**Hand-over after the visit: AC servo motor, 1.5 kW**

The customer sells drives and spare motors to machine builders through a web shop, about 20,000 motors of this size a year. Each goes out singly by parcel. Marked shafts, lost keys and dead feedback units cause most returns.

**Duty**
- 7.16 N m continuous at 2000 rpm, 21.48 N m peak, 3000 rpm at most
- Runs on their 200-230 V three-phase drive: 8.3 A continuous, 24.8 A peak
- Built-in 20-bit incremental position feedback, 5 V at up to 0.2 A, RS-485; the drive must know the pole position at switch-on
- 490 N across the shaft at the middle of its usable length, 98 N along it either way; 20,000 hours at 2000 rpm
- Still air up to 40 °C, no blower; dust and splashes on the body

**Must fit existing machines and cables**
- Flange 130 mm square, pilot 110 h7 and 6 mm high, four 9 mm holes on a 145 mm circle; M8 socket-head screws go in from behind
- Shaft 22 h6, 55 mm out from the mounting face, 47 mm usable; key 8 x 7 x 36 mm, open at the tip; M6 thread 20 mm deep
- Some users add a 25 x 42 x 7 lip seal later
- Receptacles MS3102A 20-18P for power and 20-29P for signals, both facing up

**Limits**
- 185 mm behind the mounting face
- 125 mm above the shaft axis, receptacles included
- No wider than the flange
- 8.5 kg

**Shipping and returns**
- The shaft end and the opening round it must arrive clean and unmarked; any protection comes off by hand
- The repair desk must be able to change the feedback unit and either receptacle without taking out the rotor

The designer's answer:

## What the loads come to

The side load acts 31.5 mm ahead of the mounting face. With bearing centres 11.5 and 109 mm behind it, the span is 97.5 mm and the overhang 43 mm.

- Front bearing: 490 × 140.5 / 97.5 = 706 N. Rear: 216 N.
- Shaft bending at the 24.4 mm relief under the rear edge of the front bearing: about 19,900 N mm / 1,426 mm³ = 14 MPa. Even five times that at a sharp groove, 70 MPa, is far below C45's fatigue strength of about 250 MPa; the interface sets the diameter.
- Key at peak torque: 21,480 / 11 = 1,950 N on 32 × 3 mm of flank, or 20 MPa.

The drive's current asks for 7.16 / 8.3 = 0.86 N m/A.

## Fitting the motor into 185 mm

| Choice | Taken | Alternative, and why it loses |
|---|---|---|
| Winding | Ten poles, twelve teeth, one coil on each | Four poles with distributed coils: these span 2π × 46 / 4 = 72 mm, so end turns at 45° stand 36 mm out, against 9 here. Two ends add 54 mm, which makes 222 mm |
| Frame | Flange and stator housing in one casting | Extruded body with a bolted front flange: another joint between front bearing and stator |
| Power receptacle | On a hollow riser | Straight on the housing: its solder cups reach 11 mm below its flange, to 55 mm from the axis, inside the 60 mm stator radius |
| Feedback | Encoder with its own bearings | Disc straight on the motor shaft: its 0.3 mm optical gap would depend on housing, shield and shaft, and the repair desk would have to set it |

## Winding for 200 V and 8.3 A

The stack is 60 mm long, 72 mm in the bore and 120 mm outside. I estimate 0.82 mWb per pole. Each phase has four coils of 28 turns in series, 112 turns, with a winding factor of 0.933.

- Voltage at 3000 rpm (250 Hz): 4.44 × 250 × 112 × 0.933 × 0.00082 = 95 V per phase, 165 V between lines. That stays below 200 V.
- Torque at 8.3 A: 3 × 95 × 8.3 / 314 = 7.5 N m with cold magnets. At 80 °C they lose about 7% of their flux, which leaves 7.0 N m before iron loss and friction: too little. More turns or a longer stack must make it up, and will raise the voltage.
- Resistance with 1.3 mm wire and 175 mm a turn: 0.0172 × 19.6 / 1.33 = 0.25 ohm. Copper loss is 3 × 8.3² × 0.25 = 52 W cold.

Whole-ring laminations keep the bore round, but the coils must be wound by needle through 3 mm slot mouths. About 2.7 mm between neighbouring coils stays empty for the needle.

The rotor carries 20 magnets in two rows. Twelve teeth and ten poles cog every 6°, so the rows are offset by 3°. The magnets thin from 4 to 1.6 mm at their edges for a smoother voltage. At 3000 rpm each 12.4 g magnet pulls outward with about 40 N; glue holds it at 0.08 MPa, where epoxy carries several, and a 0.4 mm glass band backs that up without eddy currents. The air gap over the band is 0.6 mm.

## Holding the stator in a housing that grows

Sheets of 120.10 to 120.21 mm sit in a bore of 120 JS7, an interference of 0.08 to 0.23 mm. At 150 °C the bore opens by about 0.33 mm, so the wound stack drops in. The tightest fit stretches the housing to 0.23 / 120 × 72,000 = 138 MPa on average, and more at the thinnest wall. A356 as cast would yield, so it is heat treated to T6, which yields at about 185 MPa. The stress in the 4 mm walls under the grooves must be worked out before release.

I estimate that the hot housing outgrows the stack by 0.07 mm, which leaves 0.01 mm of grip at worst. A 4 mm spring pin therefore backs it up: 21,480 / 59 = 364 N at peak torque, against about 5,600 N in single shear.

T6, the 11.5 mm flange and the thick lobes rule out pressure die casting. The housing is poured in a steel die. Slides form cooling grooves 5 to 9 mm deep that follow the round stator and run out at 3.5 mm beside the body screws. A channel in each corner gives plain 13 mm M8 heads about 0.2 mm of side clearance, which is tight.

## Keeping the rotor in the middle

A sealed 6205 in front locates the shaft. A retainer clamps its outer ring from inside, and a circlip holds its inner ring against the shaft's collar. Its seat and the stator bore both open to the rear. A sealed 6204 floats in the rear shield under a 90 N wave washer, so the shaft can lengthen.

The shield's spigot, 121.19 h6 in 121.2 H7, has 0.01 to 0.075 mm of play across.

For life, 98 + 90 N of thrust with 706 N gives about 770 N equivalent. With a 14 kN rating, (14,000 / 770)³ million turns is about 50,000 hours at 2000 rpm.

## An encoder that comes off as a unit

The brass hub sits on a 1:10 taper and is drawn on by an M4 screw. An M6 screw in its place jacks it off. The disc has 2500 lines, an index and commutation tracks; the board is to interpolate to 20 bits, but its sensor and circuit aren't in the model yet. A 0.3 mm spring plate stops the body from turning but lets it follow the shaft. After a swap the disc must be set to the poles again.

## Pieces and processes at 20,000 a year

| Piece | Material | Process, and what it asks |
|---|---|---|
| Housing | A356-T6 | Gravity die casting; 1.2 mm stock on machined faces |
| Rear shield, encoder cover, riser | A380 | Die casting; draft, even walls, 0.6 mm stock |
| Stator and rotor sheets, 120 each | M400-50A, 0.5 mm | Progressive stamping |
| Bearing retainer; balance plates | S355; 304 | Stamping; the plates are bored to fit |
| Encoder spring mount; bearing spacer | 301; 304 | Stamping in one stroke |
| Shaft | C45 | Turned, milled, ground between centres |
| Encoder body; hub | 6061-T6; brass | Turned; bearing seat and mask face, or taper and journal, in one chucking |
| End insulators | PBT-GF30 | Injection moulding; rounded edges for the wire |
| Encoder board | FR4 | Four layers, placed and soldered |
| Slot liners; label | PET film | Steel-rule die; liners folded hot |
| Shaft cap | LDPE | Injection moulding |
| Cover and riser gaskets; lead grommet | NBR | Steel-rule die; moulded |

Bearings, magnets, wire, receptacles, disc, mask, LED, key, O-ring, wave washer, circlip, spring pin and screws are bought.

## Leads, earth and splashes

Three 1.5 mm² leads pass through a rubber-lined slot into the riser. A loose turn there lets the receptacle lift out for soldering. The earth lead has its own screw in the housing. Five thin wires join the encoder board to the signal receptacle through a plug.

An O-ring squeezed by a fifth seals the shield. Gaskets of 1 mm, squeezed to 0.8, seal cover, riser and receptacles. In front, the recess takes the optional lip seal; until one is fitted, only the bearing's own seal stands there.

## Building and repairing it

1. Stack, weld, line, wind and varnish the stator; shrink the housing on; fit pin and grommet.
2. Fit the front bearing and its 71 mm retainer through the 72 mm bore.
3. Insert the finished rotor from the rear, then fit the circlip from the front.
4. Close the shield; fit earth lead, riser and power receptacle.
5. Fit the encoder, plug in the harness, close the cover.
6. Test; fit label, key and cap.

For repair, four screws free the cover and the encoder comes off behind the shield. The rotor stays in.

## Check against the brief

| Target | Verdict |
|---|---|
| 7.16 N m continuous, 40 °C still air | Missed by the sum with warm magnets, 7.0 N m; turns or stack to change, temperature to be worked out, then tested |
| 21.48 N m peak at 24.8 A | Missed likewise, 20.9 N m, and saturation may take more; to be tested after that change |
| 3000 rpm on 200 V | No-load voltage 165 V; under load to be tested |
| 20-bit feedback, pole position, 0.2 A | Open; the board's circuit must be designed, then tested |
| 490 N and 98 N, 20,000 h | Met for bearing fatigue, 50,000 h; grease life to be tested |
| Flange, shaft, key, seal and receptacle interfaces | Met in size; the seal's bore still needs a tolerance of its own |
| M8 screws from behind | Not shown: knurled heads, up to 13.27 mm, leave 0.1 mm, less than cast walls scatter; the channels must be widened or milled |
| 185 mm behind the face | Met, 167.6 mm |
| 125 mm above the axis | Met, 112.7 mm |
| Width of the flange | Met, 130 mm |
| 8.5 kg | Met, 7.5 kg |
| Dust and splashes | To be tested |
| Clean, unmarked shaft end | Capped, and the cap pulls off by hand; parcel drops to be tested |
| Encoder and receptacles changed with the rotor in place | Met |

Weak spots still open:
- There is no temperature sensor, so the drive's overload trip must protect the winding. The customer has yet to confirm that it can; otherwise a sensor must go in.
- The polyester liners hold the winding to about 130 °C, although the wire is class 155. If it runs hotter, they must be aramid.
- The hot stator fit is nearly spent at its loosest and then relies on the pin. The sheets' 0.11 mm band must narrow from below.

design.py (build123d, millimetres) builds the pieces and their assembly, and ends with product, the parts list, where each made piece names the folder of its shop programs. Its other words: bodies: what moves as one, the first standing still; joins: how the copies of a body hold; joints: a tree, each at 0 in the pose drawn; loose: taken away before the rest moves; flexible: thin and springy; cables: drawn only; order: each copy with the way it comes from, and how far; show: about six seconds of the product at work; stands: false if it is held, hung or bolted down; mounted: what a wall, door or bench holds; in_place: wound, tied or threaded where it sits; carries: the load of its use; yearly: how many are made in a year; spec: the ratings, loads, sizes and flows of such a product; drives: what moves each axis; tolerances: datums, sizes and fits that matter, by piece. Part 1 of 2:

FILE: design.py
"""AC servo motor, 130 mm flange: 1.5 kW, 7.16 N m at 2000 rpm, ten poles on twelve teeth, optical encoder.

Places inside the motor are given in its own frame: z runs along the shaft from the mounting face to the rear, y is up.
"""
import functools
import math

from build123d import *


# ---- Mounting face and shaft end
FRAME = 130
FLANGE_T = 11.5
FLANGE_R = 11
MOUNT_PCD = 145
MOUNT_HOLE = 9
PILOT_D = 110  # h7
PILOT_H = 6
FACE_RINGS = (50.5, 43.5, 33, 28)  # radii at which the pilot's face steps in twice and out twice
FACE_STEP = 2
SEAL_D = 42  # recess for the optional DIN 3760 lip seal 25 x 42 x 7
BODY_L = 167.5
SHAFT_D = 22  # h6
SHAFT_OUT = 55
SHAFT_USE = 47
KEY_W, KEY_H, KEY_L, KEYWAY_DEPTH = 8, 7, 36, 4
KEYWAY_W = KEY_W - 0.02  # P9
TIP_THREAD, TIP_THREAD_L = 6, 20
KEY_ANGLE = -10  # the key's place, from straight up

# ---- Castings and fits
STOCK, HOUSING_STOCK = 0.6, 1.2  # on faces that are machined: of pressure die castings, and of the poured housing
DRAFT_OUT, DRAFT_IN, DRAFT_CORE = 1.5, 3, 1
LEAD_IN = 0.5
EDGE_BREAK = 0.3  # on the machined edges that a hand meets; the smaller castings are tumbled
BEARING_PRESS = 0.01  # k5
TAP_DRILL = {2: 1.6, 3: 2.5, 4: 3.3, 6: 5.0}
PITCH = {2: 0.4, 3: 0.5, 4: 0.7, 6: 1.0}
CLEARANCE = {2: 2.2, 3: 3.4, 4: 4.5, 6: 6.6}
DRILL_POINT = 140
GASKET_T, GASKET_FIT = 1.0, 0.8  # free and squeezed; the screws' torque sets it, at 2 to 2.5 MPa

# ---- Housing
HOUSING_L = 112
LOBE, LOBE_DRAFT, LOBE_R = 43.5, 1, 5  # half width of each side at the seam, its gain toward the flange, its edge radius
CHANNEL_FLAT, CHANNEL_R = 4, 2  # slanted floor of the corner channels, which take the heads of ISO 4762 M8 screws
GROOVE_W, GROOVE_EDGE_R, GROOVE_PITCH, GROOVE_OUTER, GROOVE_START = 2.8, 1.2, 5.5, 34, 18
GROOVE_SIDES = ((0, 2), (90, 3), (180, 3), (270, 3))  # angle from the top, and grooves in each group; the top keeps a wider band for riser and label
GROOVE_DEPTHS, GROOVE_END = (9, 7, 5), (17, 3.5)  # for an even wall round the stator; length and depth of their ends at the body screws
WALL_Z, BEARING_FLOOR = 1.5, 4  # inner face of the front wall, and of the bearing's seat
FRONT_ROOM_D = 114  # what the boring bar leaves of it is the stator's shoulder
REGISTER_D, REGISTER_L = 121.2, 8  # takes the rear shield's spigot
HUB_D, RIB_T, RIB_H = 61, 3.5, 12  # front bearing hub and its ribs
FACE_HOLE_PCD, FACE_HOLE = 76, 4.2  # three in the pilot's face
FACE_HOLE_L = 8  # blind
RETAINER_PCD, RETAINER_THREAD_L, HUB_BOSS, HUB_FACE_D = 61, 8, (18, 11), 90  # one boss takes a retainer screw and a face hole
BODY_SCREW = (38, 57)  # turned four times about the axis
BODY_THREAD_L = 13.5
PAD_H = 0.2  # the riser's seat above the top face
LEAD_SLOT = (-4.5, 99.5, 16, 8)  # x, z, length and width of the phase leads' way
GROMMET_WALL, GROMMET_L, GROMMET_LIP = 0.8, 6, 1  # lines that way
EARTH_AT = (10.5, 100)  # x and z of the earth screw
LABEL = (52, 30, 0.1)
LABEL_Z, LABEL_R = 52, 1

# ---- Rear shield
SHIELD_T = 10
SHIELD_WALL, SHIELD_RIM, SHIELD_DISH_D = 3.5, 2.5, 113  # its back is cored out between rim and dish
LUG_T, LUG_FROM = 7, (29, 49.5)  # under the body screws
SPIGOT_D, SPIGOT_L, SPIGOT_BORE = REGISTER_D - 0.01, 6, 112  # a locating fit: it centres the rotor in the stator
ORING_CORD, ORING_ROOT, ORING_GROOVE, ORING_Z = 2, 118, 2.6, -2.8  # squeezed by a fifth
REAR_HUB_D, REAR_HUB_L, SHIELD_HOLE = 55, 11, 18
COVER_PILOT_D, COVER_PILOT_BORE, COVER_PILOT_H = 68, 62, 4
COVER_PCD, COVER_BOSS, COVER_BOSS_H, COVER_THREAD_L = 88, 9, 2.5, 8.5
POST_PCD, POST_D, POST_ANGLE = 56, 8, 45  # carry the encoder's spring mount
M3_THREAD_L = 6

# ---- Encoder cover
COVER_Z = HOUSING_L + SHIELD_T + GASKET_FIT
COVER_L = BODY_L - COVER_Z
COVER_D, COVER_WALL = 71, 3
FINS, FIN_FROM, FIN_TIP_D = 22, 45, 76  # from 45 degrees off the top, round the bottom
FIN_FLANK, FIN_TIP_R, FIN_ROOT_R = 25, 0.7, 2.5
COVER_FLANGE_D, COVER_FLANGE_T, COVER_LUG_R = 82, 4, 5.5
TOWER_W, TOWER_TOP = 40, 50.5
TOWER_ROOF, TOWER_LEDGE, TOWER_GAP = 4, 9, 23  # inside: roof, ledges for the screws, gap between them
SIGNAL_Z = 148.5

# ---- Riser
POWER_Z = 88.5
RISER_Y = FRAME / 2 + PAD_H + GASKET_FIT
RISER_H, RISER_W, RISER_R = 24.5, 40.5, 3
FOOT, FOOT_T, FOOT_R = (42, 51), 2.5, 4
FOOT_SCREWS = (24.6, 44.6)
SCALLOP_R = 4.3
WEDGE_W, WEDGE_H, WEDGE_OUT = 10.5, 6, 4
RISER_ROOM, RISER_ROOF, RISER_BOSS_D, RISER_BOSS_H = (35, 32), 3, 7, 9.5

# ---- Receptacles: MS3102A, shell size 20, coupling thread 1 1/4-18 UNEF
MS_FLANGE, MS_FLANGE_T, MS_FLANGE_R, MS_HOLES = 38.1, 2.4, 4, 29.4
MS_THREAD_D, MS_PITCH, MS_THREAD_DEPTH, MS_SHELL_H, MS_LIP = 31.75, 25.4 / 18, 0.7, 19, 2
MS_BORE, MS_BACK_D, MS_BACK_L, MS_PANEL_HOLE = 27.5, 28, 7, 30
MS_INSERT_Z, MS_PIN_TOP, MS_CUP_L = 4, 17, 4


def polar(radius, angle):
    return radius * math.cos(math.radians(angle)), radius * math.sin(math.radians(angle))


def turned(point, angle):
    c, s = polar(1, angle)
    return point[0] * c - point[1] * s, point[0] * s + point[1] * c


def slope(length, angle):
    return length * math.tan(math.radians(angle))


POWER_PINS = {"I": (0, 0), **{name: polar(8.5, 45 * k) for k, name in enumerate("ABCDEFGH")}}  # insert 20-18
SIGNAL_PINS = {**{name: polar(9.5, k * 360 / 11) for k, name in enumerate("ABCDEFGHJKL")}, **{name: polar(4.5, 60 * k) for k, name in enumerate("MNPRST")}}  # insert 20-29

# ---- Stator
STATOR_D, STATOR_BORE, STATOR_SHRINK = 120, 72, 0.1  # the least oversize of a sheet: the housing outgrows the stack at full load, and must still grip it
STATOR_BAND = 0.11  # of the punched rim, all of it above the drawn size
STACK_Z, SHEET_T, SHEETS = 34, 0.5, 120
STACK_L = SHEET_T * SHEETS
TEETH, TOOTH_W, TOOTH_NECK, TOOTH_ROOT = 12, 11, 38.5, 52.5
SLOT_MOUTH, SLOT_LIP, SLOT_R = 3, 1.3, 0.75
PEG_PCD, PEG_HOLE, PEG_D, PEG_L = 111, 2.5, 2.3, 2.5
WELD_NOTCHES, WELD_NOTCH_D = 6, 3
PIN_D, PIN_L, PIN_Z, PIN_IN, PIN_NOTCH = 4, 8, 80, 1.8, (4.2, 2)  # under the riser: clocks the stack, and takes its torque however hot the housing is
LINER_T, LINER_OVER, LINER_FROM = 0.25, 1.5, 38.6  # stands 1.5 beyond the steel at each end, and 1.7 beyond the wire at the slot's mouth
INSULATOR_D, INSULATOR_BORE, INSULATOR_T, INSULATOR_EDGE_R = 114, 73, 2.5, 1
INNER_GUARD, OUTER_GUARD = (39.5, 1.4, 10.8, 4.5), (53.4, 1.6, 20, 5.5)  # radius, thickness, width, height
COIL_SPAN, COIL_BUILD = (40.3, 51.7), (3.6, 6.7)
WIRE_D, TAIL_Z = 1.3, 106
COIL_TAILS = {"start": (41.5, -3), "finish": (48.5, 3)}

# ---- Rotor
POLES, CORE_AF, CORE_BORE, CORE_PRESS = 10, 62, 30, 0.06
RIDGE_H, MAGNET_PLAY, CORE_HOLES, CORE_HOLE_D, CORE_HOLE_PCD = 1, 0.25, 5, 7, 45
MAGNET_W, MAGNET_T, MAGNET_EDGE = 17, 4, 1.6
SKEW = 3  # between the two rows of magnets: half a cogging period
TAB_W, TAB_H, TAB_ANGLE = 3.9, 1.3, 90 + SKEW / 2  # off the middle between two poles, so that the second half of the sheets, turned over, gives the skew
TAB_SLOT_W, TAB_SLOT_DEPTH = 4, 1.5
BAND_T = 0.4
PLATE_D, PLATE_T, BALANCE_HOLES, BALANCE_HOLE_D, BALANCE_PCD = 68, 3, 10, 4, 54
COLLAR_D, REAR_SHOULDER_D, NECK_D = 33, 26, 16
RELIEF_W, RELIEF_DEPTH = 2, 0.3
TAPER_Z, TAPER_D, TAPER_L, TAPER = 124.3, 11, 14, 0.1  # 1:10
TAPER_THREAD_L = 9

# ---- Bearings, sealed and greased for life: bore, outside, width, outside of the inner ring, edge
FRONT_BEARING, REAR_BEARING, ENCODER_BEARING = (25, 52, 15, 33.6, 1), (20, 47, 14, 28.6, 1), (15, 24, 5, 17.9, 0.3)
FRONT_BEARING_Z, REAR_BEARING_Z = BEARING_FLOOR, 102
FRONT_BEARING_END = FRONT_BEARING_Z + FRONT_BEARING[2]
HUB_TOP = FRONT_BEARING_END - 0.15  # the outer ring stands proud, so that the retainer clamps it
RETAINER_D, RETAINER_BORE, RETAINER_T = 71, 46, 1.5  # passes the stator's bore
CIRCLIP_T, CIRCLIP_ROOT, CIRCLIP_GROOVE = 1.2, 23.9, 1.3  # DIN 471, 25 x 1.2
WAVE_OD, WAVE_ID, WAVE_T, WAVE_H = 46.6, 39.2, 0.6, 2.2  # 3.9 high when free
REAR_SEAT_FLOOR = REAR_BEARING_Z + REAR_BEARING[2] + WAVE_H - HOUSING_L
LOCK_WASHER_M6, LOCK_WASHER_M4 = (9.9, 6.5, 1.6), (7, 4.4, 1.2)  # DIN 7980: outside, inside, thickness
TERMINAL_T, TERMINAL_L, TERMINAL_BARREL = 0.8, 11.8, 4

# ---- Encoder; heights from the front of its body
MOUNT_Z = HOUSING_L + SHIELD_T + COVER_PILOT_H
MOUNT_T, MOUNT_RING, MOUNT_EAR, MOUNT_TONGUE, MOUNT_SCREW_PCD = 0.3, (46, 50), 7.5, 7, 31
ENCODER_Z = MOUNT_Z + MOUNT_T
ENCODER_D, ENCODER_L, ENCODER_NOSE = 48, 21, (38, 2)
ENCODER_SHOULDER, ENCODER_ROOM = (22, 2.5), (38, 17)  # diameter and height
SPACER_D, SPACER_BORE, SPACER_T = 23.8, 21, 0.5  # parts the outer rings of its two bearings, so that the inner rings have room to be preloaded
HUB_SHOULDER, HUB_FLANGE, HUB_SPIGOT, HUB_L, HUB_SOCKET_L = (17.5, 16), (22, 17.8), 11.96, 20.5, 13.5
BOND_PLAY, JACK_THREAD = 0.02, 6  # an M6 screw in place of the hub screw jacks the encoder off its taper
DISC_D, DISC_BORE, DISC_T = 36, 12, 1
TRACK_R, MASK = 15.5, (7, 5, 0.5)
LAMP_AT = (0, -TRACK_R)
LAMP_Z, LAMP_HOLE, LAMP_WELL, LAMP_EXIT = 11, 3.05, 4.2, (4.5, 3.5)  # exit: height and diameter of the leads' hole
SLEEVE_BORE, SLEEVE_L = 2.5, 5.5
BOARD_D, BOARD_HOLE, BOARD_T = 48, 9, 1.6
BOARD_SCREWS = [polar(21.25, angle) for angle in (80, 210, 330)]  # uneven, so that the board fits one way
BOARD_THREAD_L = 5
HARNESS_AT, LAMP_PLUG_AT = (0, 12.5), (0, -18)
GH_PITCH, GH_DEPTH, GH_H, GH_MATED = 1.25, 4.25, 4.05, 7.3  # JST GH

# ---- Shaft cap
CAP_Z, CAP_L, CAP_WALL, CAP_DRAFT = -57, 50, 0.9, 0.5
CAP_BORE, CAP_GRIP, CAP_BEAD_D = SHAFT_D + 0.4, SHAFT_D - 0.12, 1.6  # at its floor; three beads inside grip the tip
CAP_RIB_W, CAP_RIB_TOP, CAP_RIB_R = 10.8, 19, 2
CAP_SKIRT_D, CAP_SKIRT_H = 41.5, 4

ON_BASE = (Align.CENTER, Align.CENTER, Align.MIN)
BODY_SCREWS = [turned(BODY_SCREW[::-1], 90 * k) for k in range(4)]
RETAINER_SCREWS = [polar(RETAINER_PCD / 2, 90 + 120 * k) for k in range(3)]
FACE_HOLES = [polar(FACE_HOLE_PCD / 2, 90 + 120 * k) for k in range(3)]
COVER_SCREWS = [polar(COVER_PCD / 2, 45 + 90 * k) for k in range(4)]
POSTS = [polar(POST_PCD / 2, POST_ANGLE + 180 * k) for k in range(2)]
MOUNT_SCREWS = [polar(MOUNT_SCREW_PCD / 2, POST_ANGLE + 90 + 180 * k) for k in range(2)]
MS_SCREWS = [(i * MS_HOLES / 2, j * MS_HOLES / 2) for i, j in ((1, 1), (-1, 1), (-1, -1), (1, -1))]
RISER_SCREWS = [(i * FOOT_SCREWS[0] / 2, j * FOOT_SCREWS[1] / 2) for i, j in ((1, 1), (-1, 1), (-1, -1), (1, -1))]


# ======== Shared features

def seat(height, z):
    """A level face on top of the motor: x along the shaft, y across, z up."""
    return Plane(origin=(0, height, z), x_dir=(0, 0, 1), z_dir=(0, 1, 0))


def half_section(points):
    """A closed outline of (radius, z) points, to be revolved about z."""
    with BuildSketch(Plane.XZ) as sketch:
        Polygon(*points, align=None)
    return sketch.sketch


def rounded_outline(corners):
    """A face through (x, y, radius) corners."""
    with BuildSketch() as sketch:
        with BuildLine():
            FilletPolyline(*[c[:2] for c in corners], radius=[c[2] for c in corners], close=True)
        make_face()
    return sketch.sketch


def drilled_depth(size, thread_l):
    return thread_l + 2 * PITCH[size]


def tapped_hole(size, thread_l):
    """What a blind tapped hole takes away, from z = 0 downward."""
    r, deep = TAP_DRILL[size] / 2, drilled_depth(size, thread_l)
    with BuildPart() as hole:
        revolve(half_section([(0, 0), (size / 2, 0), (size / 2, -thread_l), (r, -thread_l), (r, -deep), (0, -deep - slope(r, 90 - DRILL_POINT / 2))]), Axis.Z)
    return hole.part


def body_outline(lobe):
    """The square section with a channel in each corner, which lets a key reach the mounting screws."""
    half, flat = FRAME / 2, lobe + CHANNEL_FLAT
    corner = [(half, lobe, LOBE_R), (flat, lobe, CHANNEL_R), (lobe, flat, CHANNEL_R), (lobe, half, LOBE_R)]
    return rounded_outline([(*turned(c, 90 * k), c[2]) for k in range(4) for c in corner])


# ======== Housing

def pilot_face():
    """The stepped face of the pilot, from its rim inward."""
    points = []
    for radius, before, after in zip(FACE_RINGS, (0, 1, 2, 1), (1, 2, 1, 0)):
        points += [(radius + 0.4, before * FACE_STEP - PILOT_H), (radius - 0.4, after * FACE_STEP - PILOT_H)]
    return points


def housing_room():
    """What the core forms: the stator's room round the bearing hub and its ribs."""
    seat_r, rear, hub_top = STATOR_D / 2 - HOUSING_STOCK, HOUSING_L + HOUSING_STOCK, HUB_TOP + HOUSING_STOCK
    bore_r, hub_h = FRONT_BEARING[1] / 2 - HOUSING_STOCK, hub_top - WALL_Z
    with BuildPart() as room:
        revolve(half_section([
            (0, BEARING_FLOOR + HOUSING_STOCK), (bore_r - slope(FRONT_BEARING[2], DRAFT_IN), BEARING_FLOOR + HOUSING_STOCK), (bore_r, hub_top), (HUB_D / 2, hub_top),
            (HUB_D / 2 + slope(hub_h, DRAFT_IN), WALL_Z + 1.5), (HUB_D / 2 + 2.5, WALL_Z), (FACE_RINGS[0], WALL_Z), (FRONT_ROOM_D / 2, WALL_Z + 4.5),
            (seat_r, rear), (0, rear)]), Axis.Z)
        with BuildSketch(Plane.XY.offset(WALL_Z - 1)):
            with PolarLocations((HUB_D + STATOR_D) / 4 - 1, 6, 30):
                Rectangle((STATOR_D - HUB_D) / 2 + 2, RIB_T + 1)
        extrude(amount=RIB_H + 1, taper=DRAFT_IN, mode=Mode.SUBTRACT)
        with BuildSketch(Plane.XY.offset(WALL_Z - 1)):
            with PolarLocations((RETAINER_PCD + FACE_HOLE_PCD) / 4, 3, 90):
                SlotOverall(*HUB_BOSS)
        extrude(amount=hub_h + 1, taper=DRAFT_IN, mode=Mode.SUBTRACT)
    return room.part


def cooling_groove(depth):
    """Runs along x from its front end, out through the seam; z = 0 is the housing's side. The ribs between have round crests."""
    length, (end_l, end_depth), half = HOUSING_L - GROOVE_START, GROOVE_END, GROOVE_W / 2
    side = [(GROOVE_PITCH / 2, 1, 0), (GROOVE_PITCH / 2, 0, 0), (half, 0, GROOVE_EDGE_R), (half - slope(depth, DRAFT_IN), -depth, 0.8)]
    with BuildPart() as groove:
        with BuildSketch(Plane.YZ):
            add(rounded_outline(side + [(-y, z, r) for y, z, r in side[::-1]]))
        extrude(amount=length + 6, dir=(1, 0, 0))
        with BuildSketch(Plane.XZ):
            Polygon((0, 1), (slope(depth + 1, 2 * DRAFT_IN), -depth), (length - end_l - depth + end_depth, -depth), (length - end_l, -end_depth),
                    (length + 6, -end_depth), (length + 6, 1), align=None)
        extrude(amount=GROOVE_PITCH, both=True, mode=Mode.INTERSECT)
    return groove.part


@functools.cache
def housing_casting():
    """Flange and stator housing in one. A slide forms each side with its grooves; a web across the shaft hole takes the sprue."""
    rear = HOUSING_L + HOUSING_STOCK
    with BuildPart() as casting:
        with BuildSketch(Plane.XY.offset(-HOUSING_STOCK)):
            RectangleRounded(FRAME, FRAME, FLANGE_R)
        extrude(amount=FLANGE_T + HOUSING_STOCK)
        loft([Pos(0, 0, FLANGE_T) * body_outline(LOBE + LOBE_DRAFT), Pos(0, 0, rear) * body_outline(LOBE)], ruled=True)
        pilot_r, seal_r = PILOT_D / 2 + HOUSING_STOCK, SEAL_D / 2 - HOUSING_STOCK
        revolve(half_section([(0, 0), (seal_r - slope(PILOT_H, 2 * DRAFT_IN), 0), (seal_r, -PILOT_H), *pilot_face()[::-1], (pilot_r, -PILOT_H),
                              (pilot_r + slope(PILOT_H, DRAFT_IN), 0), (pilot_r, 1), (0, 1)]), Axis.Z)
        with BuildSketch(Plane.XY.offset(-HOUSING_STOCK)):
            Circle(seal_r - slope(PILOT_H - HOUSING_STOCK, 2 * DRAFT_IN))
        extrude(amount=HOUSING_STOCK, taper=2 * DRAFT_IN, mode=Mode.SUBTRACT)
        for turn, count in GROOVE_SIDES:
            for k, depth in enumerate(GROOVE_DEPTHS[:count]):
                with Locations(Rot(0, 0, turn) * seat(FRAME / 2, GROOVE_START).location):
                    with GridLocations(0, 2 * (GROOVE_OUTER - k * GROOVE_PITCH), 1, 2):
                        add(cooling_groove(depth), mode=Mode.SUBTRACT)
        with BuildSketch(seat(FRAME / 2, POWER_Z)):
            RectangleRounded(FOOT[0] + 0.5, FOOT[1] + 0.5, FOOT_R)
        extrude(amount=PAD_H + HOUSING_STOCK, taper=DRAFT_IN)
        add(housing_room(), mode=Mode.SUBTRACT)
    return casting.part


HOUSING_PILOT = [(PILOT_D / 2 - LEAD_IN, -PILOT_H), (PILOT_D / 2, LEAD_IN - PILOT_H), (PILOT_D / 2, 0)]
HOUSING_SEAL_BORE = [(SEAL_D / 2 + 1, -PILOT_H), (SEAL_D / 2, 1 - PILOT_H), (SEAL_D / 2, FRONT_BEARING_Z)]
HOUSING_BEARING_BORE = [(FRONT_BEARING[1] / 2 + LEAD_IN, HUB_TOP), (FRONT_BEARING[1] / 2, HUB_TOP - LEAD_IN), (FRONT_BEARING[1] / 2, FRONT_BEARING_Z)]
HOUSING_STATOR_BORE = [(REGISTER_D / 2 + LEAD_IN, HOUSING_L), (REGISTER_D / 2, HOUSING_L - 1.2), (REGISTER_D / 2, HOUSING_L - REGISTER_L + 1.5),
                       (STATOR_D / 2, HOUSING_L - REGISTER_L), (STATOR_D / 2, STACK_Z)]


def make_housing():
    with BuildPart() as housing:
        add(housing_casting())
        revolve(half_section([*HOUSING_PILOT, (FRAME, 0), (FRAME, -PILOT_H)]), Axis.Z, mode=Mode.SUBTRACT)
        revolve(half_section([(0, -PILOT_H), *HOUSING_SEAL_BORE, *HOUSING_BEARING_BORE[::-1], (HUB_FACE_D / 2, HUB_TOP), (HUB_FACE_D / 2, STACK_Z),
                              *HOUSING_STATOR_BORE[::-1], (FRAME, HOUSING_L), (FRAME, HOUSING_L + 2), (0, HOUSING_L + 2)]), Axis.Z, mode=Mode.SUBTRACT)
        with PolarLocations(MOUNT_PCD / 2, 4, 45):
            Cylinder(MOUNT_HOLE / 2, FLANGE_T, align=ON_BASE, mode=Mode.SUBTRACT)
        with Locations([(x, y, 2 * FACE_STEP - PILOT_H) for x, y in FACE_HOLES]):
            Cylinder(FACE_HOLE / 2, FACE_HOLE_L, align=ON_BASE, mode=Mode.SUBTRACT)
        with Locations([(x, y, HUB_TOP) for x, y in RETAINER_SCREWS]):
            add(tapped_hole(4, RETAINER_THREAD_L), mode=Mode.SUBTRACT)
        with Locations([(x, y, HOUSING_L) for x, y in BODY_SCREWS]):
            add(tapped_hole(6, BODY_THREAD_L), mode=Mode.SUBTRACT)
        pad = seat(FRAME / 2 + PAD_H, POWER_Z)
        with BuildSketch(pad):
            Rectangle(FOOT[0] + 2, FOOT[1] + 2)
        extrude(amount=2 * HOUSING_STOCK, mode=Mode.SUBTRACT)
        with BuildSketch(pad):
            with Locations((LEAD_SLOT[1] - POWER_Z, LEAD_SLOT[0])):
                SlotOverall(*LEAD_SLOT[2:], rotation=90)
            with Locations((EARTH_AT[1] - POWER_Z, EARTH_AT[0])):
                Circle(4 / 2)  # M4
            with Locations((PIN_Z - POWER_Z, 0)):
                Circle(PIN_D / 2)
        extrude(amount=-9, mode=Mode.SUBTRACT)
        with Locations(pad):
            with Locations(RISER_SCREWS):
                add(tapped_hole(3, M3_THREAD_L), mode=Mode.SUBTRACT)
    return housing.part


def make_label():
    with BuildPart() as label:
        with BuildSketch():
            RectangleRounded(LABEL[1], LABEL[0], LABEL_R)
        extrude(amount=LABEL[2])
    return label.part


def grommet_way():
    with BuildPart() as way:
        with BuildSketch(Plane.XY.offset(GROMMET_LIP)):
            SlotOverall(LEAD_SLOT[2] - 2 * GROMMET_WALL, LEAD_SLOT[3] - 2 * GROMMET_WALL, rotation=90)
        extrude(amount=-GROMMET_LIP - GROMMET_L, taper=DRAFT_CORE)
    return way.part


def make_lead_grommet():
    """Keeps the phase leads off the milled edges of their slot; z = 0 is the riser's seat."""
    with BuildPart() as grommet:
        with BuildSketch():
            SlotOverall(LEAD_SLOT[2] + 2 * GROMMET_LIP, LEAD_SLOT[3] + 2 * GROMMET_LIP, rotation=90)
        extrude(amount=GROMMET_LIP)
        with BuildSketch():
            SlotOverall(*LEAD_SLOT[2:], rotation=90)
        extrude(amount=-GROMMET_L, taper=DRAFT_CORE)
        add(grommet_way(), mode=Mode.SUBTRACT)
    return grommet.part


def make_retainer():
    with BuildPart() as retainer:
        with BuildSketch():
            Circle(RETAINER_D / 2)
            Circle(RETAINER_BORE / 2, mode=Mode.SUBTRACT)
            with Locations(RETAINER_SCREWS):
                Circle(CLEARANCE[4] / 2, mode=Mode.SUBTRACT)
        extrude(amount=RETAINER_T)
    return retainer.part


# ======== Rear shield; z = 0 is the seam

@functools.cache
def shield_casting():
    floor, back = SHIELD_T - SHIELD_WALL, SHIELD_T + STOCK
    spigot_r, room_r, hub_r, bore_r = SPIGOT_D / 2 + STOCK, SPIGOT_BORE / 2, REAR_HUB_D / 2, REAR_BEARING[1] / 2 - STOCK
    with BuildPart() as casting:
        extrude(Pos(0, 0, -STOCK) * body_outline(LOBE), amount=back + STOCK, taper=DRAFT_OUT)
        with BuildSketch(Plane.XY.offset(LUG_T)):
            with PolarLocations(0, 4):
                with Locations((LUG_FROM[1] + 15, LUG_FROM[0] + 10)):
                    RectangleRounded(30, 20, LOBE_R)
        extrude(amount=SHIELD_T, taper=-2 * DRAFT_IN, mode=Mode.SUBTRACT)
        revolve(half_section([(0, 0), (spigot_r + slope(SPIGOT_L, DRAFT_IN), 0), (spigot_r, -SPIGOT_L - STOCK), (0, -SPIGOT_L - STOCK)]), Axis.Z)
        revolve(half_section([(0, floor), (room_r - 5, floor), (room_r - 3.5, floor - 1.5), (room_r - 3.3, 2), (room_r - slope(SPIGOT_L, DRAFT_IN), -1),
                              (room_r, -SPIGOT_L - STOCK), (0, -SPIGOT_L - STOCK)]), Axis.Z, mode=Mode.SUBTRACT)
        with BuildSketch(Plane.XY.offset(floor + 1)):
            with PolarLocations((hub_r + room_r) / 2 - 1, 8):
                Rectangle(room_r - hub_r + 2, RIB_T)
        extrude(amount=-floor, taper=DRAFT_IN)
        with BuildSketch(Plane.XY.offset(back)):
            offset(body_outline(LOBE), -SHIELD_RIM)
            Circle(SHIELD_DISH_D / 2, mode=Mode.SUBTRACT)
            with PolarLocations(0, 4):
                with Locations((LUG_FROM[1] - SHIELD_RIM, LUG_FROM[0] - SHIELD_RIM)):
                    Rectangle(30, 20, align=Align.MIN, mode=Mode.SUBTRACT)
            offset(amount=-1.5)
            offset(amount=1.5)  # rounds the corners
        extrude(amount=SHIELD_WALL - back, taper=DRAFT_IN, mode=Mode.SUBTRACT)
        with BuildSketch(Plane.XY.offset(floor + 1)):
            with Locations(COVER_SCREWS):
                Circle(COVER_BOSS / 2 + 0.5)
        extrude(amount=-floor - 1 - COVER_BOSS_H, taper=DRAFT_IN)
        lean = slope(floor + REAR_HUB_L, DRAFT_IN)
        revolve(half_section([(0, floor + 1), (hub_r + lean + 1.5, floor + 1), (hub_r + lean + 1.5, floor), (hub_r + lean, floor - 1.5), (hub_r, -REAR_HUB_L), (bore_r, -REAR_HUB_L),
                              (bore_r - lean, REAR_SEAT_FLOOR - STOCK), (0, REAR_SEAT_FLOOR - STOCK)]), Axis.Z)
        top, pilot_r, well_r = back + COVER_PILOT_H, COVER_PILOT_D / 2 + STOCK, COVER_PILOT_BORE / 2
        revolve(half_section([(0, back), (pilot_r + slope(COVER_PILOT_H, DRAFT_IN), back), (pilot_r, top), (0, top)]), Axis.Z)
        revolve(half_section([(0, SHIELD_T), (well_r - slope(COVER_PILOT_H, 2 * DRAFT_IN), SHIELD_T), (well_r, top), (0, top)]), Axis.Z, mode=Mode.SUBTRACT)
        with BuildSketch(Plane.XY.offset(SHIELD_T)):
            with Locations(POSTS):
                Circle(POST_D / 2 + 0.5)
        extrude(amount=top - SHIELD_T, taper=2 * DRAFT_IN)
    return casting.part


SHIELD_SPIGOT = [(SPIGOT_D / 2 - LEAD_IN, -SPIGOT_L), (SPIGOT_D / 2, LEAD_IN - SPIGOT_L), (SPIGOT_D / 2, 0)]
SHIELD_BORE = [(REAR_BEARING[1] / 2 + LEAD_IN, -REAR_HUB_L), (REAR_BEARING[1] / 2, LEAD_IN - REAR_HUB_L), (REAR_BEARING[1] / 2, REAR_SEAT_FLOOR)]
SHIELD_PILOT_R = COVER_PILOT_D / 2 - 0.05
SHIELD_PILOT = [(SHIELD_PILOT_R - LEAD_IN, SHIELD_T + COVER_PILOT_H), (SHIELD_PILOT_R, SHIELD_T + COVER_PILOT_H - LEAD_IN), (SHIELD_PILOT_R, SHIELD_T)]


def make_rear_shield():
    with BuildPart() as shield:
        add(shield_casting())
        revolve(half_section([(SPIGOT_BORE / 2 - 1, -SPIGOT_L - 1), (SPIGOT_BORE / 2 - 1, -SPIGOT_L), *SHIELD_SPIGOT, (FRAME, 0), (FRAME, -SPIGOT_L - 1)]), Axis.Z, mode=Mode.SUBTRACT)
        with BuildSketch(Plane.XZ):
            with Locations((ORING_ROOT / 2, ORING_Z)):
                Rectangle(ORING_CORD, ORING_GROOVE, align=(Align.MIN, Align.CENTER))
        revolve(axis=Axis.Z, mode=Mode.SUBTRACT)
        top = SHIELD_T + COVER_PILOT_H
        revolve(half_section([(0, -REAR_HUB_L), *SHIELD_BORE, (SHIELD_HOLE / 2, REAR_SEAT_FLOOR), (SHIELD_HOLE / 2, top), *SHIELD_PILOT,
                              (FRAME, SHIELD_T), (FRAME, top + 1), (0, top + 1)]), Axis.Z, mode=Mode.SUBTRACT)
        with Locations(BODY_SCREWS):
            Cylinder(CLEARANCE[6] / 2, SHIELD_T, align=ON_BASE, mode=Mode.SUBTRACT)
        with Locations([(x, y, SHIELD_T) for x, y in COVER_SCREWS]):
            add(tapped_hole(4, COVER_THREAD_L), mode=Mode.SUBTRACT)
        with Locations([(x, y, top) for x, y in POSTS]):
            add(tapped_hole(3, M3_THREAD_L), mode=Mode.SUBTRACT)
    return shield.part


# ======== Encoder cover; z = 0 is its gasket face

def cover_flange_corners():
    """The flange and its gasket: a lug at each screw, and a head behind the tower."""
    reach, head = COVER_PCD / 2 + COVER_LUG_R, TOWER_W / 2 + 2.5
    waist = COVER_FLANGE_D / 2
    lug = lambda angle: [(*turned((reach, side * (COVER_LUG_R + 1)), angle), COVER_LUG_R) for side in (-1, 1)]
    side = lambda angle: [(*turned((waist, way * 18), angle), 10) for way in (-1, 1)]
    neck = turned((reach, COVER_LUG_R + 1), 45)[1]
    return [*side(0), *lug(45), (head, neck, 1), (head, TOWER_TOP, 1), (-head, TOWER_TOP, 1), (-head, neck, 1), *lug(135), *side(180), *lug(225), *side(270), *lug(315)]


def tower_outline(inset):
    """Inside the tower: a ledge under each pair of screws, and a gap between them for the receptacle."""
    half, gap = TOWER_W / 2 - COVER_WALL + 0.5 - inset, TOWER_GAP / 2 - inset
    roof, ledge = TOWER_TOP - TOWER_ROOF - inset, TOWER_TOP - TOWER_LEDGE - inset
    side = [(half, inset, 1), (half, ledge, 2.2 - inset), (gap, ledge, 1 + inset), (gap, roof, 2.2 - inset)]
    return rounded_outline(side + [(-x, y, r) for x, y, r in side[::-1]])


def cover_room():
    """What the core forms: the encoder's cup and the inside of the tower."""
    floor = COVER_L - COVER_WALL
    with BuildPart() as room:
        with BuildSketch(Plane.XY.offset(-STOCK)):
            Circle(COVER_PILOT_D / 2 - STOCK)
        extrude(amount=floor + STOCK, taper=DRAFT_OUT)
        loft([Pos(0, 0, -STOCK) * tower_outline(0), Pos(0, 0, floor) * tower_outline(slope(floor + STOCK, DRAFT_OUT))], ruled=True)
    return room.part


def cover_outline(grow):
    """The finned cup and its tower, so much larger than at the rear end."""
    root, tip_r, side = COVER_D / 2 + grow, FIN_TIP_R + grow, TOWER_W / 2 + grow
    apex = FIN_TIP_D / 2 - FIN_TIP_R + tip_r / math.sin(math.radians(FIN_FLANK))
    half = slope(apex - root, FIN_FLANK)
    fin = [(root, -half, FIN_ROOT_R - grow), (apex, 0, tip_r), (root, half, FIN_ROOT_R - grow)]
    fins = [(*turned(c, 90 + FIN_FROM + k * (360 - 2 * FIN_FROM) / (FINS - 1)), c[2]) for k in range(FINS) for c in fin]
    tower = [(side, math.sqrt(root ** 2 - side ** 2), 1), (side, TOWER_TOP + STOCK + grow, 1)]
    return rounded_outline(fins + tower + [(-x, y, r) for x, y, r in tower[::-1]])


@functools.cache
def cover_casting():
    grow = slope(COVER_L - COVER_FLANGE_T, DRAFT_CORE)
    with BuildPart() as casting:
        loft([Pos(0, 0, COVER_FLANGE_T) * cover_outline(grow), Pos(0, 0, COVER_L) * cover_outline(0)], ruled=True)
        with BuildSketch(Plane.XY.offset(-STOCK)):
            add(rounded_outline([(x, y + (2 * STOCK + grow) * (y == TOWER_TOP), r) for x, y, r in cover_flange_corners()]))
        extrude(amount=COVER_FLANGE_T + STOCK, taper=DRAFT_IN)
        add(cover_room(), mode=Mode.SUBTRACT)
    return casting.part


COVER_REGISTER_L = COVER_PILOT_H


def make_encoder_cover():
    with BuildPart() as cover:
        add(cover_casting())
        split(bisect_by=Plane.XY, keep=Keep.TOP)
        top = seat(TOWER_TOP, SIGNAL_Z - COVER_Z)
        split(bisect_by=top, keep=Keep.BOTTOM)
        revolve(half_section([(0, 0), (COVER_PILOT_D / 2, 0), (COVER_PILOT_D / 2, COVER_REGISTER_L), (0, COVER_REGISTER_L)]), Axis.Z, mode=Mode.SUBTRACT)
        with Locations(COVER_SCREWS):
            Cylinder(CLEARANCE[4] / 2, COVER_FLANGE_T, align=ON_BASE, mode=Mode.SUBTRACT)
        with BuildSketch(top):
            Circle(MS_PANEL_HOLE / 2)
        extrude(amount=-TOWER_LEDGE - 2, mode=Mode.SUBTRACT)
        with Locations(top):
            with Locations(MS_SCREWS):
                add(tapped_hole(3, M3_THREAD_L), mode=Mode.SUBTRACT)
    return cover.part


COVER_GASKET_BORE, COVER_GASKET_R = COVER_PILOT_D + 1, 2
COVER_GASKET_WINDOW = (TOWER_W - 2 * COVER_WALL + 1, TOWER_TOP - TOWER_ROOF)


def make_cover_gasket():
    with BuildPart() as gasket:
        with BuildSketch():
            add(rounded_outline(cover_flange_corners()))
            Circle(COVER_GASKET_BORE / 2, mode=Mode.SUBTRACT)
            RectangleRounded(*COVER_GASKET_WINDOW, COVER_GASKET_R, align=(Align.CENTER, Align.MIN), mode=Mode.SUBTRACT)
            with Locations(COVER_SCREWS):
                Circle(CLEARANCE[4] / 2, mode=Mode.SUBTRACT)
        extrude(amount=GASKET_T)
    return gasket.part


# ======== Riser; z = 0 is its gasket face, x runs along the shaft

def riser_room():
    """What the core forms: the room for the leads, with a boss under each screw of the receptacle."""
    ceiling = RISER_H - RISER_ROOF
    with BuildPart() as room:
        with BuildSketch(Plane.XY.offset(-STOCK)):
            RectangleRounded(*RISER_ROOM, RISER_R)
        extrude(amount=ceiling + STOCK, taper=2)
        with BuildSketch(Plane.XY.offset(ceiling)):
            with Locations([(1.1 * x, 1.1 * y) for x, y in MS_SCREWS]):
                RectangleRounded(RISER_BOSS_D + 3, RISER_BOSS_D + 3, 4.5)
        extrude(amount=RISER_ROOF - RISER_BOSS_H, taper=DRAFT_IN, mode=Mode.SUBTRACT)
        with BuildSketch(Plane.XY.offset(ceiling)):
            Circle(MS_PANEL_HOLE / 2)
        extrude(amount=RISER_ROOF + STOCK, taper=2 * DRAFT_IN)
    return room.part


@functools.cache
def riser_casting():
    with BuildPart() as casting:
        with BuildSketch(Plane.XY.offset(FOOT_T)) as root:
            RectangleRounded(RISER_W, RISER_W, RISER_R)
            with Locations(RISER_SCREWS):
                Circle(SCALLOP_R, mode=Mode.SUBTRACT)  # room for the key
        extrude(amount=RISER_H - FOOT_T + STOCK, taper=DRAFT_CORE)
        with BuildSketch(Plane.XY.offset(-STOCK)):
            RectangleRounded(*FOOT, FOOT_R)
        extrude(amount=FOOT_T + STOCK, taper=DRAFT_IN)
        with BuildSketch(Plane.XY.offset(FOOT_T)):
            Rectangle(WEDGE_W, RISER_W + 2 * WEDGE_OUT)
        with BuildSketch(Plane.XY.offset(FOOT_T + WEDGE_H)):
            Rectangle(WEDGE_W - 0.6, RISER_W - 1)
        loft(ruled=True)  # a gusset on each side
        add(riser_room(), mode=Mode.SUBTRACT)
    return casting.part


def make_riser():
    with BuildPart() as riser:
        add(riser_casting())
        split(bisect_by=Plane.XY, keep=Keep.TOP)
        split(bisect_by=Plane.XY.offset(RISER_H), keep=Keep.BOTTOM)
        with Locations(RISER_SCREWS):
            Cylinder(CLEARANCE[3] / 2, FOOT_T, align=ON_BASE, mode=Mode.SUBTRACT)
        with Locations([(x, y, RISER_H) for x, y in MS_SCREWS]):
            add(tapped_hole(3, M3_THREAD_L), mode=Mode.SUBTRACT)
    return riser.part


def riser_gasket_corners():
    """Open notches at the screws, where a hole would leave too thin a web."""
    x, y, at, notch = FOOT[0] / 2, FOOT[1] / 2, FOOT_SCREWS[0] / 2, CLEARANCE[3] / 2
    floor = FOOT_SCREWS[1] / 2 - notch
    edge = [(x, y, FOOT_R)]
    for middle in (at, -at):
        edge += [(middle + notch, y, 0.5), (middle + notch, floor, 1.5), (middle - notch, floor, 1.5), (middle - notch, y, 0.5)]
    edge += [(-x, y, FOOT_R)]
    return edge + [(-u, -v, r) for u, v, r in edge]


def make_riser_gasket():
    with BuildPart() as gasket:
        with BuildSketch():
            add(rounded_outline(riser_gasket_corners()))
            RectangleRounded(*RISER_ROOM, RISER_R, mode=Mode.SUBTRACT)
        extrude(amount=GASKET_T)
    return gasket.part


# ======== Stator

def slot_corners():
    """The slot that lies along x, between two teeth, from its mouth round its floor."""
    half = 180 / TEETH
    mouth = STATOR_BORE / 2
    side = [(mouth - 2, -SLOT_MOUTH / 2, 0), (mouth + SLOT_LIP, -SLOT_MOUTH / 2, 0),
            (*turned((TOOTH_NECK, TOOTH_W / 2), -half), 0), (*turned((TOOTH_ROOT, TOOTH_W / 2), -half), SLOT_R)]
    return [*side, (TOOTH_ROOT / math.cos(math.radians(half)), 0, SLOT_R), *[(x, -y, r) for x, y, r in side[::-1]]]


PEGS = [polar(PEG_PCD / 2, 90 * k) for k in range(4)]
WELD_PLACES = [polar(STATOR_D / 2 + WELD_NOTCH_D / 6, 360 / WELD_NOTCHES * k) for k in range(WELD_NOTCHES)]


def make_stator_lamination():
    with BuildPart() as lamination:
        with BuildSketch():
            Circle((STATOR_D + STATOR_SHRINK) / 2)
            Circle(STATOR_BORE / 2, mode=Mode.SUBTRACT)
            with PolarLocations(0, TEETH, 180 / TEETH):
                add(rounded_outline(slot_corners()), mode=Mode.SUBTRACT)
            with Locations(PEGS):
                Circle(PEG_HOLE / 2, mode=Mode.SUBTRACT)
            with Locations(WELD_PLACES):
                Circle(WELD_NOTCH_D / 2, mode=Mode.SUBTRACT)
            with Locations((0, STATOR_D / 2)):
                RectangleRounded(PIN_NOTCH[0], 2 * PIN_NOTCH[1], 0.25, mode=Mode.SUBTRACT)
        extrude(amount=SHEET_T)
    return lamination.part


LINER_L = STACK_L + 2 * LINER_OVER


def liner_corners(inset):
    """The liner's line in the slot along x, so far off the steel."""
    half = 180 / TEETH
    side = [(*turned((LINER_FROM, TOOTH_W / 2 + inset), -half), 0), (*turned((TOOTH_ROOT - inset, TOOTH_W / 2 + inset), -half), SLOT_R - inset)]
    return [*side, ((TOOTH_ROOT - inset) / math.cos(math.radians(half)), 0, SLOT_R - inset), *[(x, -y, r) for x, y, r in side[::-1]]]


def make_slot_liner():
    with BuildPart() as liner:
        extrude(rounded_outline(liner_corners(0) + liner_corners(LINER_T)[::-1]), amount=LINER_L, dir=(0, 0, 1))
    return liner.part


def make_end_insulator():
    """Covers one end of the stack; the guards keep the coils from the rotor and from the housing."""
    with BuildPart() as insulator:
        with BuildSketch():
            Circle(INSULATOR_D / 2)
            Circle(INSULATOR_BORE / 2, mode=Mode.SUBTRACT)
            with PolarLocations(0, TEETH, 180 / TEETH):
                add(rounded_outline(slot_corners()), mode=Mode.SUBTRACT)
        extrude(amount=INSULATOR_T)
        with BuildPart(mode=Mode.PRIVATE) as easing:  # the wire turns over rounded edges
            with BuildSketch(Plane.YZ.offset(COIL_SPAN[0])):
                with Locations((0, INSULATOR_T)):
                    Rectangle(TOOTH_W + 1, 2 * INSULATOR_EDGE_R)
                RectangleRounded(TOOTH_W, 2 * INSULATOR_T, INSULATOR_EDGE_R, mode=Mode.SUBTRACT)
            extrude(amount=TOOTH_ROOT - SLOT_R - COIL_SPAN[0])
        with PolarLocations(0, TEETH):
            add(easing.part, mode=Mode.SUBTRACT)
        for radius, thick, wide, high in (INNER_GUARD, OUTER_GUARD):
            with BuildSketch(Plane.XY.offset(INSULATOR_T)):
                with PolarLocations(radius, TEETH):
                    RectangleRounded(thick, wide, 0.5)
            extrude(amount=high, taper=DRAFT_OUT)
        with BuildSketch():
            with Locations(PEGS):
                Circle(PEG_D / 2)
        extrude(amount=-PEG_L, taper=DRAFT_OUT)
    return insulator.part


def make_coil():
    """28 turns round the tooth that lies along x, drawn as their envelope; z = 0 is the middle of the stack"""
    wide, long = TOOTH_W + 2 * LINER_T, STACK_L + 2 * INSULATOR_T
    with BuildPart() as coil:
        for radius, build in zip(COIL_SPAN, COIL_BUILD):
            with BuildSketch(Plane.YZ.offset(radius)):
                RectangleRounded(wide + 2 * build, long + 2 * build, INSULATOR_EDGE_R + build)
        loft(ruled=True)
        with BuildSketch(Plane.YZ):
            RectangleRounded(wide, long, INSULATOR_EDGE_R)
        extrude(amount=STATOR_D / 2, mode=Mode.SUBTRACT)
        with BuildSketch(Plane.XY.offset(long / 2 + 1)):
            with Locations(list(COIL_TAILS.values())):
                Circle(WIRE_D / 2)
        extrude(amount=TAIL_Z - STACK_Z - STACK_L / 2 - long / 2 - 1)
    return coil.part


# ======== Rotor

SHAFT_END = TAPER_Z + TAPER_L
CORE_SEAT = (STACK_Z - PLATE_T, STACK_Z + STACK_L + PLATE_T + 1)
FRONT_JOURNAL_D, REAR_JOURNAL_D, CORE_SEAT_D = FRONT_BEARING[0] + BEARING_PRESS, REAR_BEARING[0] + BEARING_PRESS, CORE_BORE + CORE_PRESS
REAR_JOURNAL_END = REAR_BEARING_Z + REAR_BEARING[2]
SHAFT_FRONT = [(SHAFT_D / 2 - 1, -SHAFT_OUT), (SHAFT_D / 2, 1 - SHAFT_OUT), (SHAFT_D / 2, SHAFT_USE - SHAFT_OUT),
               (FRONT_JOURNAL_D / 2 - LEAD_IN, SHAFT_USE - SHAFT_OUT), (FRONT_JOURNAL_D / 2, SHAFT_USE - SHAFT_OUT + 1.5), (FRONT_JOURNAL_D / 2, FRONT_BEARING_END),
               (COLLAR_D / 2 - LEAD_IN, FRONT_BEARING_END), (COLLAR_D / 2, FRONT_BEARING_END + LEAD_IN)]
SHAFT_REAR = [((TAPER_D - TAPER * TAPER_L) / 2, SHAFT_END), (TAPER_D / 2, TAPER_Z), (TAPER_D / 2, TAPER_Z - 1.5), (NECK_D / 2 - LEAD_IN, TAPER_Z - 1.5), (NECK_D / 2, TAPER_Z - 2),
              (NECK_D / 2, REAR_JOURNAL_END), (REAR_JOURNAL_D / 2 - LEAD_IN, REAR_JOURNAL_END), (REAR_JOURNAL_D / 2, REAR_JOURNAL_END - 1), (REAR_JOURNAL_D / 2, REAR_BEARING_Z),
              (REAR_SHOULDER_D / 2 - 0.2, REAR_BEARING_Z), (REAR_SHOULDER_D / 2, REAR_BEARING_Z - 0.2), (REAR_SHOULDER_D / 2, CORE_SEAT[1]),
              (CORE_SEAT_D / 2 - LEAD_IN, CORE_SEAT[1]), (CORE_SEAT_D / 2, CORE_SEAT[1] - 1), (CORE_SEAT_D / 2, CORE_SEAT[0]),
              (COLLAR_D / 2 - 0.2, CORE_SEAT[0]), (COLLAR_D / 2, CORE_SEAT[0] - 0.2)]
SHAFT_GROOVES = {  # root diameter, front edge, width
    "circlip": (CIRCLIP_ROOT, FRONT_BEARING_Z - CIRCLIP_GROOVE, CIRCLIP_GROOVE),
    "front relief": (FRONT_BEARING[0] - 2 * RELIEF_DEPTH, FRONT_BEARING_END - RELIEF_W, RELIEF_W),
    "core relief": (CORE_BORE - 2 * RELIEF_DEPTH, CORE_SEAT[0], RELIEF_W / 2),
    "rear relief": (REAR_BEARING[0] - 2 * RELIEF_DEPTH, REAR_BEARING_Z, RELIEF_W)}
CENTRES = {TIP_THREAD: 7.5, 4: 5.2}  # mouths of the 60 degree centres at the two tapped holes


def key_outline(wide, overrun=0):
    """Form C: square at the shaft's tip, round inward; x runs along the shaft from the tip."""
    with BuildSketch() as outline:
        with Locations((-overrun, 0)):
            Rectangle(KEY_L - KEY_W / 2 + overrun, wide, align=(Align.MIN, Align.CENTER))
        with Locations((KEY_L - KEY_W / 2, 0)):
            Circle(wide / 2)
    return outline.sketch


def make_shaft():
    """z = 0 lies in the mounting face, the keyway toward y."""
    with BuildPart() as shaft:
        revolve(half_section([(0, -SHAFT_OUT), *SHAFT_FRONT, *SHAFT_REAR[::-1], (0, SHAFT_END)]), Axis.Z)
        for root, z, wide in SHAFT_GROOVES.values():
            revolve(half_section([(root / 2, z), (root / 2 + 1, z), (root / 2 + 1, z + wide), (root / 2, z + wide)]), Axis.Z, mode=Mode.SUBTRACT)
        for end, size, deep in ((Plane.XY.offset(SHAFT_END), 4, TAPER_THREAD_L), (Plane.YX.offset(SHAFT_OUT), TIP_THREAD, TIP_THREAD_L)):
            with Locations(end):
                add(tapped_hole(size, deep), mode=Mode.SUBTRACT)
                Cone(0, CENTRES[size] / 2, slope(CENTRES[size] / 2, 60), align=(Align.CENTER, Align.CENTER, Align.MAX), mode=Mode.SUBTRACT)
        extrude(seat(SHAFT_D / 2 - KEYWAY_DEPTH, -SHAFT_OUT) * key_outline(KEYWAY_W, 1), amount=KEY_H, mode=Mode.SUBTRACT)
        with BuildSketch(seat(CORE_BORE / 2 - TAB_SLOT_DEPTH, STACK_Z - TAB_SLOT_W / 2)):
            SlotOverall(CORE_SEAT[1] - STACK_Z + 2 * TAB_SLOT_W, TAB_SLOT_W, align=(Align.MIN, Align.CENTER))
        extrude(amount=2 * TAB_SLOT_DEPTH, mode=Mode.SUBTRACT)
    return shaft.part


def rotor_corners():
    """Ten flats for the magnets, with a ridge between each two that sets their places."""
    flat, side = CORE_AF / 2, MAGNET_W / 2 + MAGNET_PLAY
    pole = [(flat + RIDGE_H, -side), (flat, -side), (flat, side), (flat + RIDGE_H, side)]
    return [(*turned(p, k * 360 / POLES), 0.25) for k in range(POLES) for p in pole]


CORE_HOLE_PLACES = [polar(CORE_HOLE_PCD / 2, 270 + k * 360 / CORE_HOLES) for k in range(CORE_HOLES)]
BALANCE_PLACES = [polar(BALANCE_PCD / 2, k * 360 / BALANCE_HOLES) for k in range(BALANCE_HOLES)]


def make_rotor_lamination():
    with BuildPart() as lamination:
        with BuildSketch():
            add(rounded_outline(rotor_corners()))
            Circle(CORE_BORE / 2, mode=Mode.SUBTRACT)
            with PolarLocations(CORE_BORE / 2, 1, TAB_ANGLE):
                RectangleRounded(2 * TAB_H, TAB_W, 0.25)
            with Locations(CORE_HOLE_PLACES):
                Circle(CORE_HOLE_D / 2, mode=Mode.SUBTRACT)
        extrude(amount=SHEET_T)
    return lamination.part


def make_magnet():
    """Its crown falls toward the edges, for a sine wave and little cogging."""
    with BuildPart() as magnet:
        with BuildSketch():
            with BuildLine():
                Polyline((MAGNET_EDGE, -MAGNET_W / 2), (0, -MAGNET_W / 2), (0, MAGNET_W / 2), (MAGNET_EDGE, MAGNET_W / 2))
                ThreePointArc((MAGNET_EDGE, MAGNET_W / 2), (MAGNET_T, 0), (MAGNET_EDGE, -MAGNET_W / 2))
            make_face()
        extrude(amount=STACK_L / 2, dir=(0, 0, 1))
    return magnet.part


def make_band():
    with BuildPart() as band:
        with BuildSketch():
            Circle(CORE_AF / 2 + MAGNET_T + BAND_T)
            Circle(CORE_AF / 2 + MAGNET_T, mode=Mode.SUBTRACT)
        extrude(amount=STACK_L)
    return band.part


PLATE_BORE = [(CORE_BORE / 2 + 0.3, PLATE_T), (CORE_BORE / 2, PLATE_T - 0.3), (CORE_BORE / 2, 0)]


def make_balance_plate():
    """Keeps the magnets from walking; its holes take balancing putty."""
    with BuildPart() as plate:
        revolve(half_section([*PLATE_BORE, (PLATE_D / 2, 0), (PLATE_D / 2, PLATE_T)]), Axis.Z)
        with Locations(BALANCE_PLACES):
            Hole(BALANCE_HOLE_D / 2)
    return plate.part


def cap_outline(inset):
    """Sleeve and key rib at the cap's closed end."""
    with BuildSketch() as outline:
        Circle(CAP_BORE / 2 + CAP_WALL - inset)
        RectangleRounded(CAP_RIB_W - 2 * inset, CAP_RIB_TOP - inset, CAP_RIB_R - inset, align=(Align.CENTER, Align.MIN))
        fillet(outline.vertices().filter_by(lambda v: 0 < v.Y < CAP_BORE / 2 + CAP_WALL - inset), 0.7 + inset)
    return outline.sketch

def cap_skirt(inset):
    """The cone that shields the seal recess."""
    r, rim = CAP_BORE / 2, CAP_SKIRT_D / 2
    return half_section([(0, CAP_L - CAP_SKIRT_H + inset), (r, CAP_L - CAP_SKIRT_H + inset), (rim - inset, CAP_L - CAP_WALL + 0.75 * inset), (rim - inset, CAP_L), (0, CAP_L)])


def cap_room():
    with BuildPart() as room:
        grow = slope(CAP_L - CAP_WALL, CAP_DRAFT)
        extrude(Pos(0, 0, CAP_L) * cap_outline(CAP_WALL - grow), amount=CAP_L - CAP_WALL, dir=(0, 0, -1), taper=CAP_DRAFT)
        with BuildSketch(Plane.XY.offset(CAP_WALL)):
            with PolarLocations((CAP_GRIP + CAP_BEAD_D) / 2, 3, 30):
                Circle(CAP_BEAD_D / 2)
        extrude(amount=CAP_L - CAP_WALL, taper=CAP_DRAFT, mode=Mode.SUBTRACT)
        revolve(cap_skirt(CAP_WALL), Axis.Z)
    return room.part


def make_shaft_cap():
    """z = 0 is its closed end."""
    with BuildPart() as cap:
        extrude(Pos(0, 0, CAP_L) * cap_outline(-slope(CAP_L, CAP_DRAFT)), amount=CAP_L, dir=(0, 0, -1), taper=CAP_DRAFT)
        revolve(cap_skirt(0), Axis.Z)
        add(cap_room(), mode=Mode.SUBTRACT)
    return cap.part


# ======== Encoder

BEARINGS_END = ENCODER_SHOULDER[1] + 2 * ENCODER_BEARING[2] + SPACER_T
ENCODER_SEAT_R = (ENCODER_BEARING[1] + BOND_PLAY) / 2
ENCODER_OUTSIDE = [(ENCODER_NOSE[0] / 2, 0), (ENCODER_NOSE[0] / 2, ENCODER_NOSE[1]), (ENCODER_D / 2 - LEAD_IN, ENCODER_NOSE[1]), (ENCODER_D / 2, ENCODER_NOSE[1] + LEAD_IN),
                   (ENCODER_D / 2, ENCODER_L - 0.2), (ENCODER_D / 2 - 0.2, ENCODER_L)]
ENCODER_INSIDE = [(ENCODER_ROOM[0] / 2, ENCODER_L), (ENCODER_ROOM[0] / 2, ENCODER_ROOM[1]), (ENCODER_SEAT_R + 0.3, ENCODER_ROOM[1]), (ENCODER_SEAT_R, ENCODER_ROOM[1] - 0.5),
                  (ENCODER_SEAT_R, ENCODER_SHOULDER[1]), (ENCODER_SHOULDER[0] / 2, ENCODER_SHOULDER[1]), (ENCODER_SHOULDER[0] / 2, 0)]


def make_encoder_body():
    with BuildPart() as body:
        revolve(half_section(ENCODER_OUTSIDE + ENCODER_INSIDE), Axis.Z)
        with Locations(LAMP_AT):
            Cylinder(LAMP_HOLE / 2, ENCODER_ROOM[1], align=ON_BASE, mode=Mode.SUBTRACT)
            Cylinder(LAMP_WELL / 2, LAMP_Z + 1, align=ON_BASE, mode=Mode.SUBTRACT)
        with BuildSketch(Plane.XZ.offset(TRACK_R)):
            with Locations((0, LAMP_EXIT[0])):
                Circle(LAMP_EXIT[1] / 2)
        extrude(amount=ENCODER_D / 2, mode=Mode.SUBTRACT)
        with Locations([(x, y, ENCODER_L) for x, y in BOARD_SCREWS]):
            add(tapped_hole(2, BOARD_THREAD_L), mode=Mode.SUBTRACT)
        with Locations([Location((x, y, 0), (180, 0, 0)) for x, y in MOUNT_SCREWS]):
            add(tapped_hole(3, M3_THREAD_L), mode=Mode.SUBTRACT)
    return body.part


def make_bearing_spacer():
    with BuildPart() as spacer:
        with BuildSketch():
            Circle(SPACER_D / 2)
            Circle(SPACER_BORE / 2, mode=Mode.SUBTRACT)
        extrude(amount=SPACER_T)
    return spacer.part


HUB_JOURNAL_R = (ENCODER_BEARING[0] - BOND_PLAY) / 2  # no press: the taper swells the hub by 0.01, which would pinch the bearings
HUB_MOUTH_R = (TAPER_D - TAPER * (ENCODER_Z - TAPER_Z)) / 2
HUB_FRONT = [(HUB_JOURNAL_R - 0.3, 0), (HUB_JOURNAL_R, 0.8), (HUB_JOURNAL_R, BEARINGS_END), (HUB_SHOULDER[0] / 2, BEARINGS_END), (HUB_SHOULDER[0] / 2, HUB_SHOULDER[1]),
             (HUB_FLANGE[0] / 2, HUB_SHOULDER[1]), (HUB_FLANGE[0] / 2, HUB_FLANGE[1])]
HUB_REAR = [(HUB_SPIGOT / 2 - 0.3, HUB_L), (HUB_SPIGOT / 2, HUB_L - 0.3), (HUB_SPIGOT / 2, HUB_FLANGE[1])]
HUB_SOCKET = [(HUB_MOUTH_R + 0.3, 0), (HUB_MOUTH_R - 0.3 * TAPER / 2, 0.3), (HUB_MOUTH_R - HUB_SOCKET_L * TAPER / 2, HUB_SOCKET_L), (JACK_THREAD / 2, HUB_SOCKET_L)]


def make_encoder_hub():
    with BuildPart() as hub:
        revolve(half_section([*HUB_FRONT, *HUB_REAR[::-1], (JACK_THREAD / 2, HUB_L), *HUB_SOCKET[::-1]]), Axis.Z)
    return hub.part


def spring_mount_corners():
    """The outline with its two ears, and the window with its two tongues."""
    inner, outer, ear, tongue = MOUNT_RING[0] / 2, MOUNT_RING[1] / 2, MOUNT_EAR / 2, MOUNT_TONGUE / 2
    lean = math.acos((outer - ear) / (POST_PCD / 2))
    rim = [(outer / math.cos(lean), 0, ear), (0, outer / math.sin(lean), outer - 1)]
    quarter = [(inner, slope(inner, 20), inner / 2), (*turned((inner, slope(inner, 20)), 40), inner / 2), (tongue, inner, 1), (tongue, MOUNT_SCREW_PCD / 2 - tongue, tongue - 0.5)]
    half = quarter + [(-x, y, r) for x, y, r in quarter[::-1]]
    return [[(*turned(c, POST_ANGLE + turn), c[2]) for turn in (0, 180) for c in corners] for corners in (rim, half)]
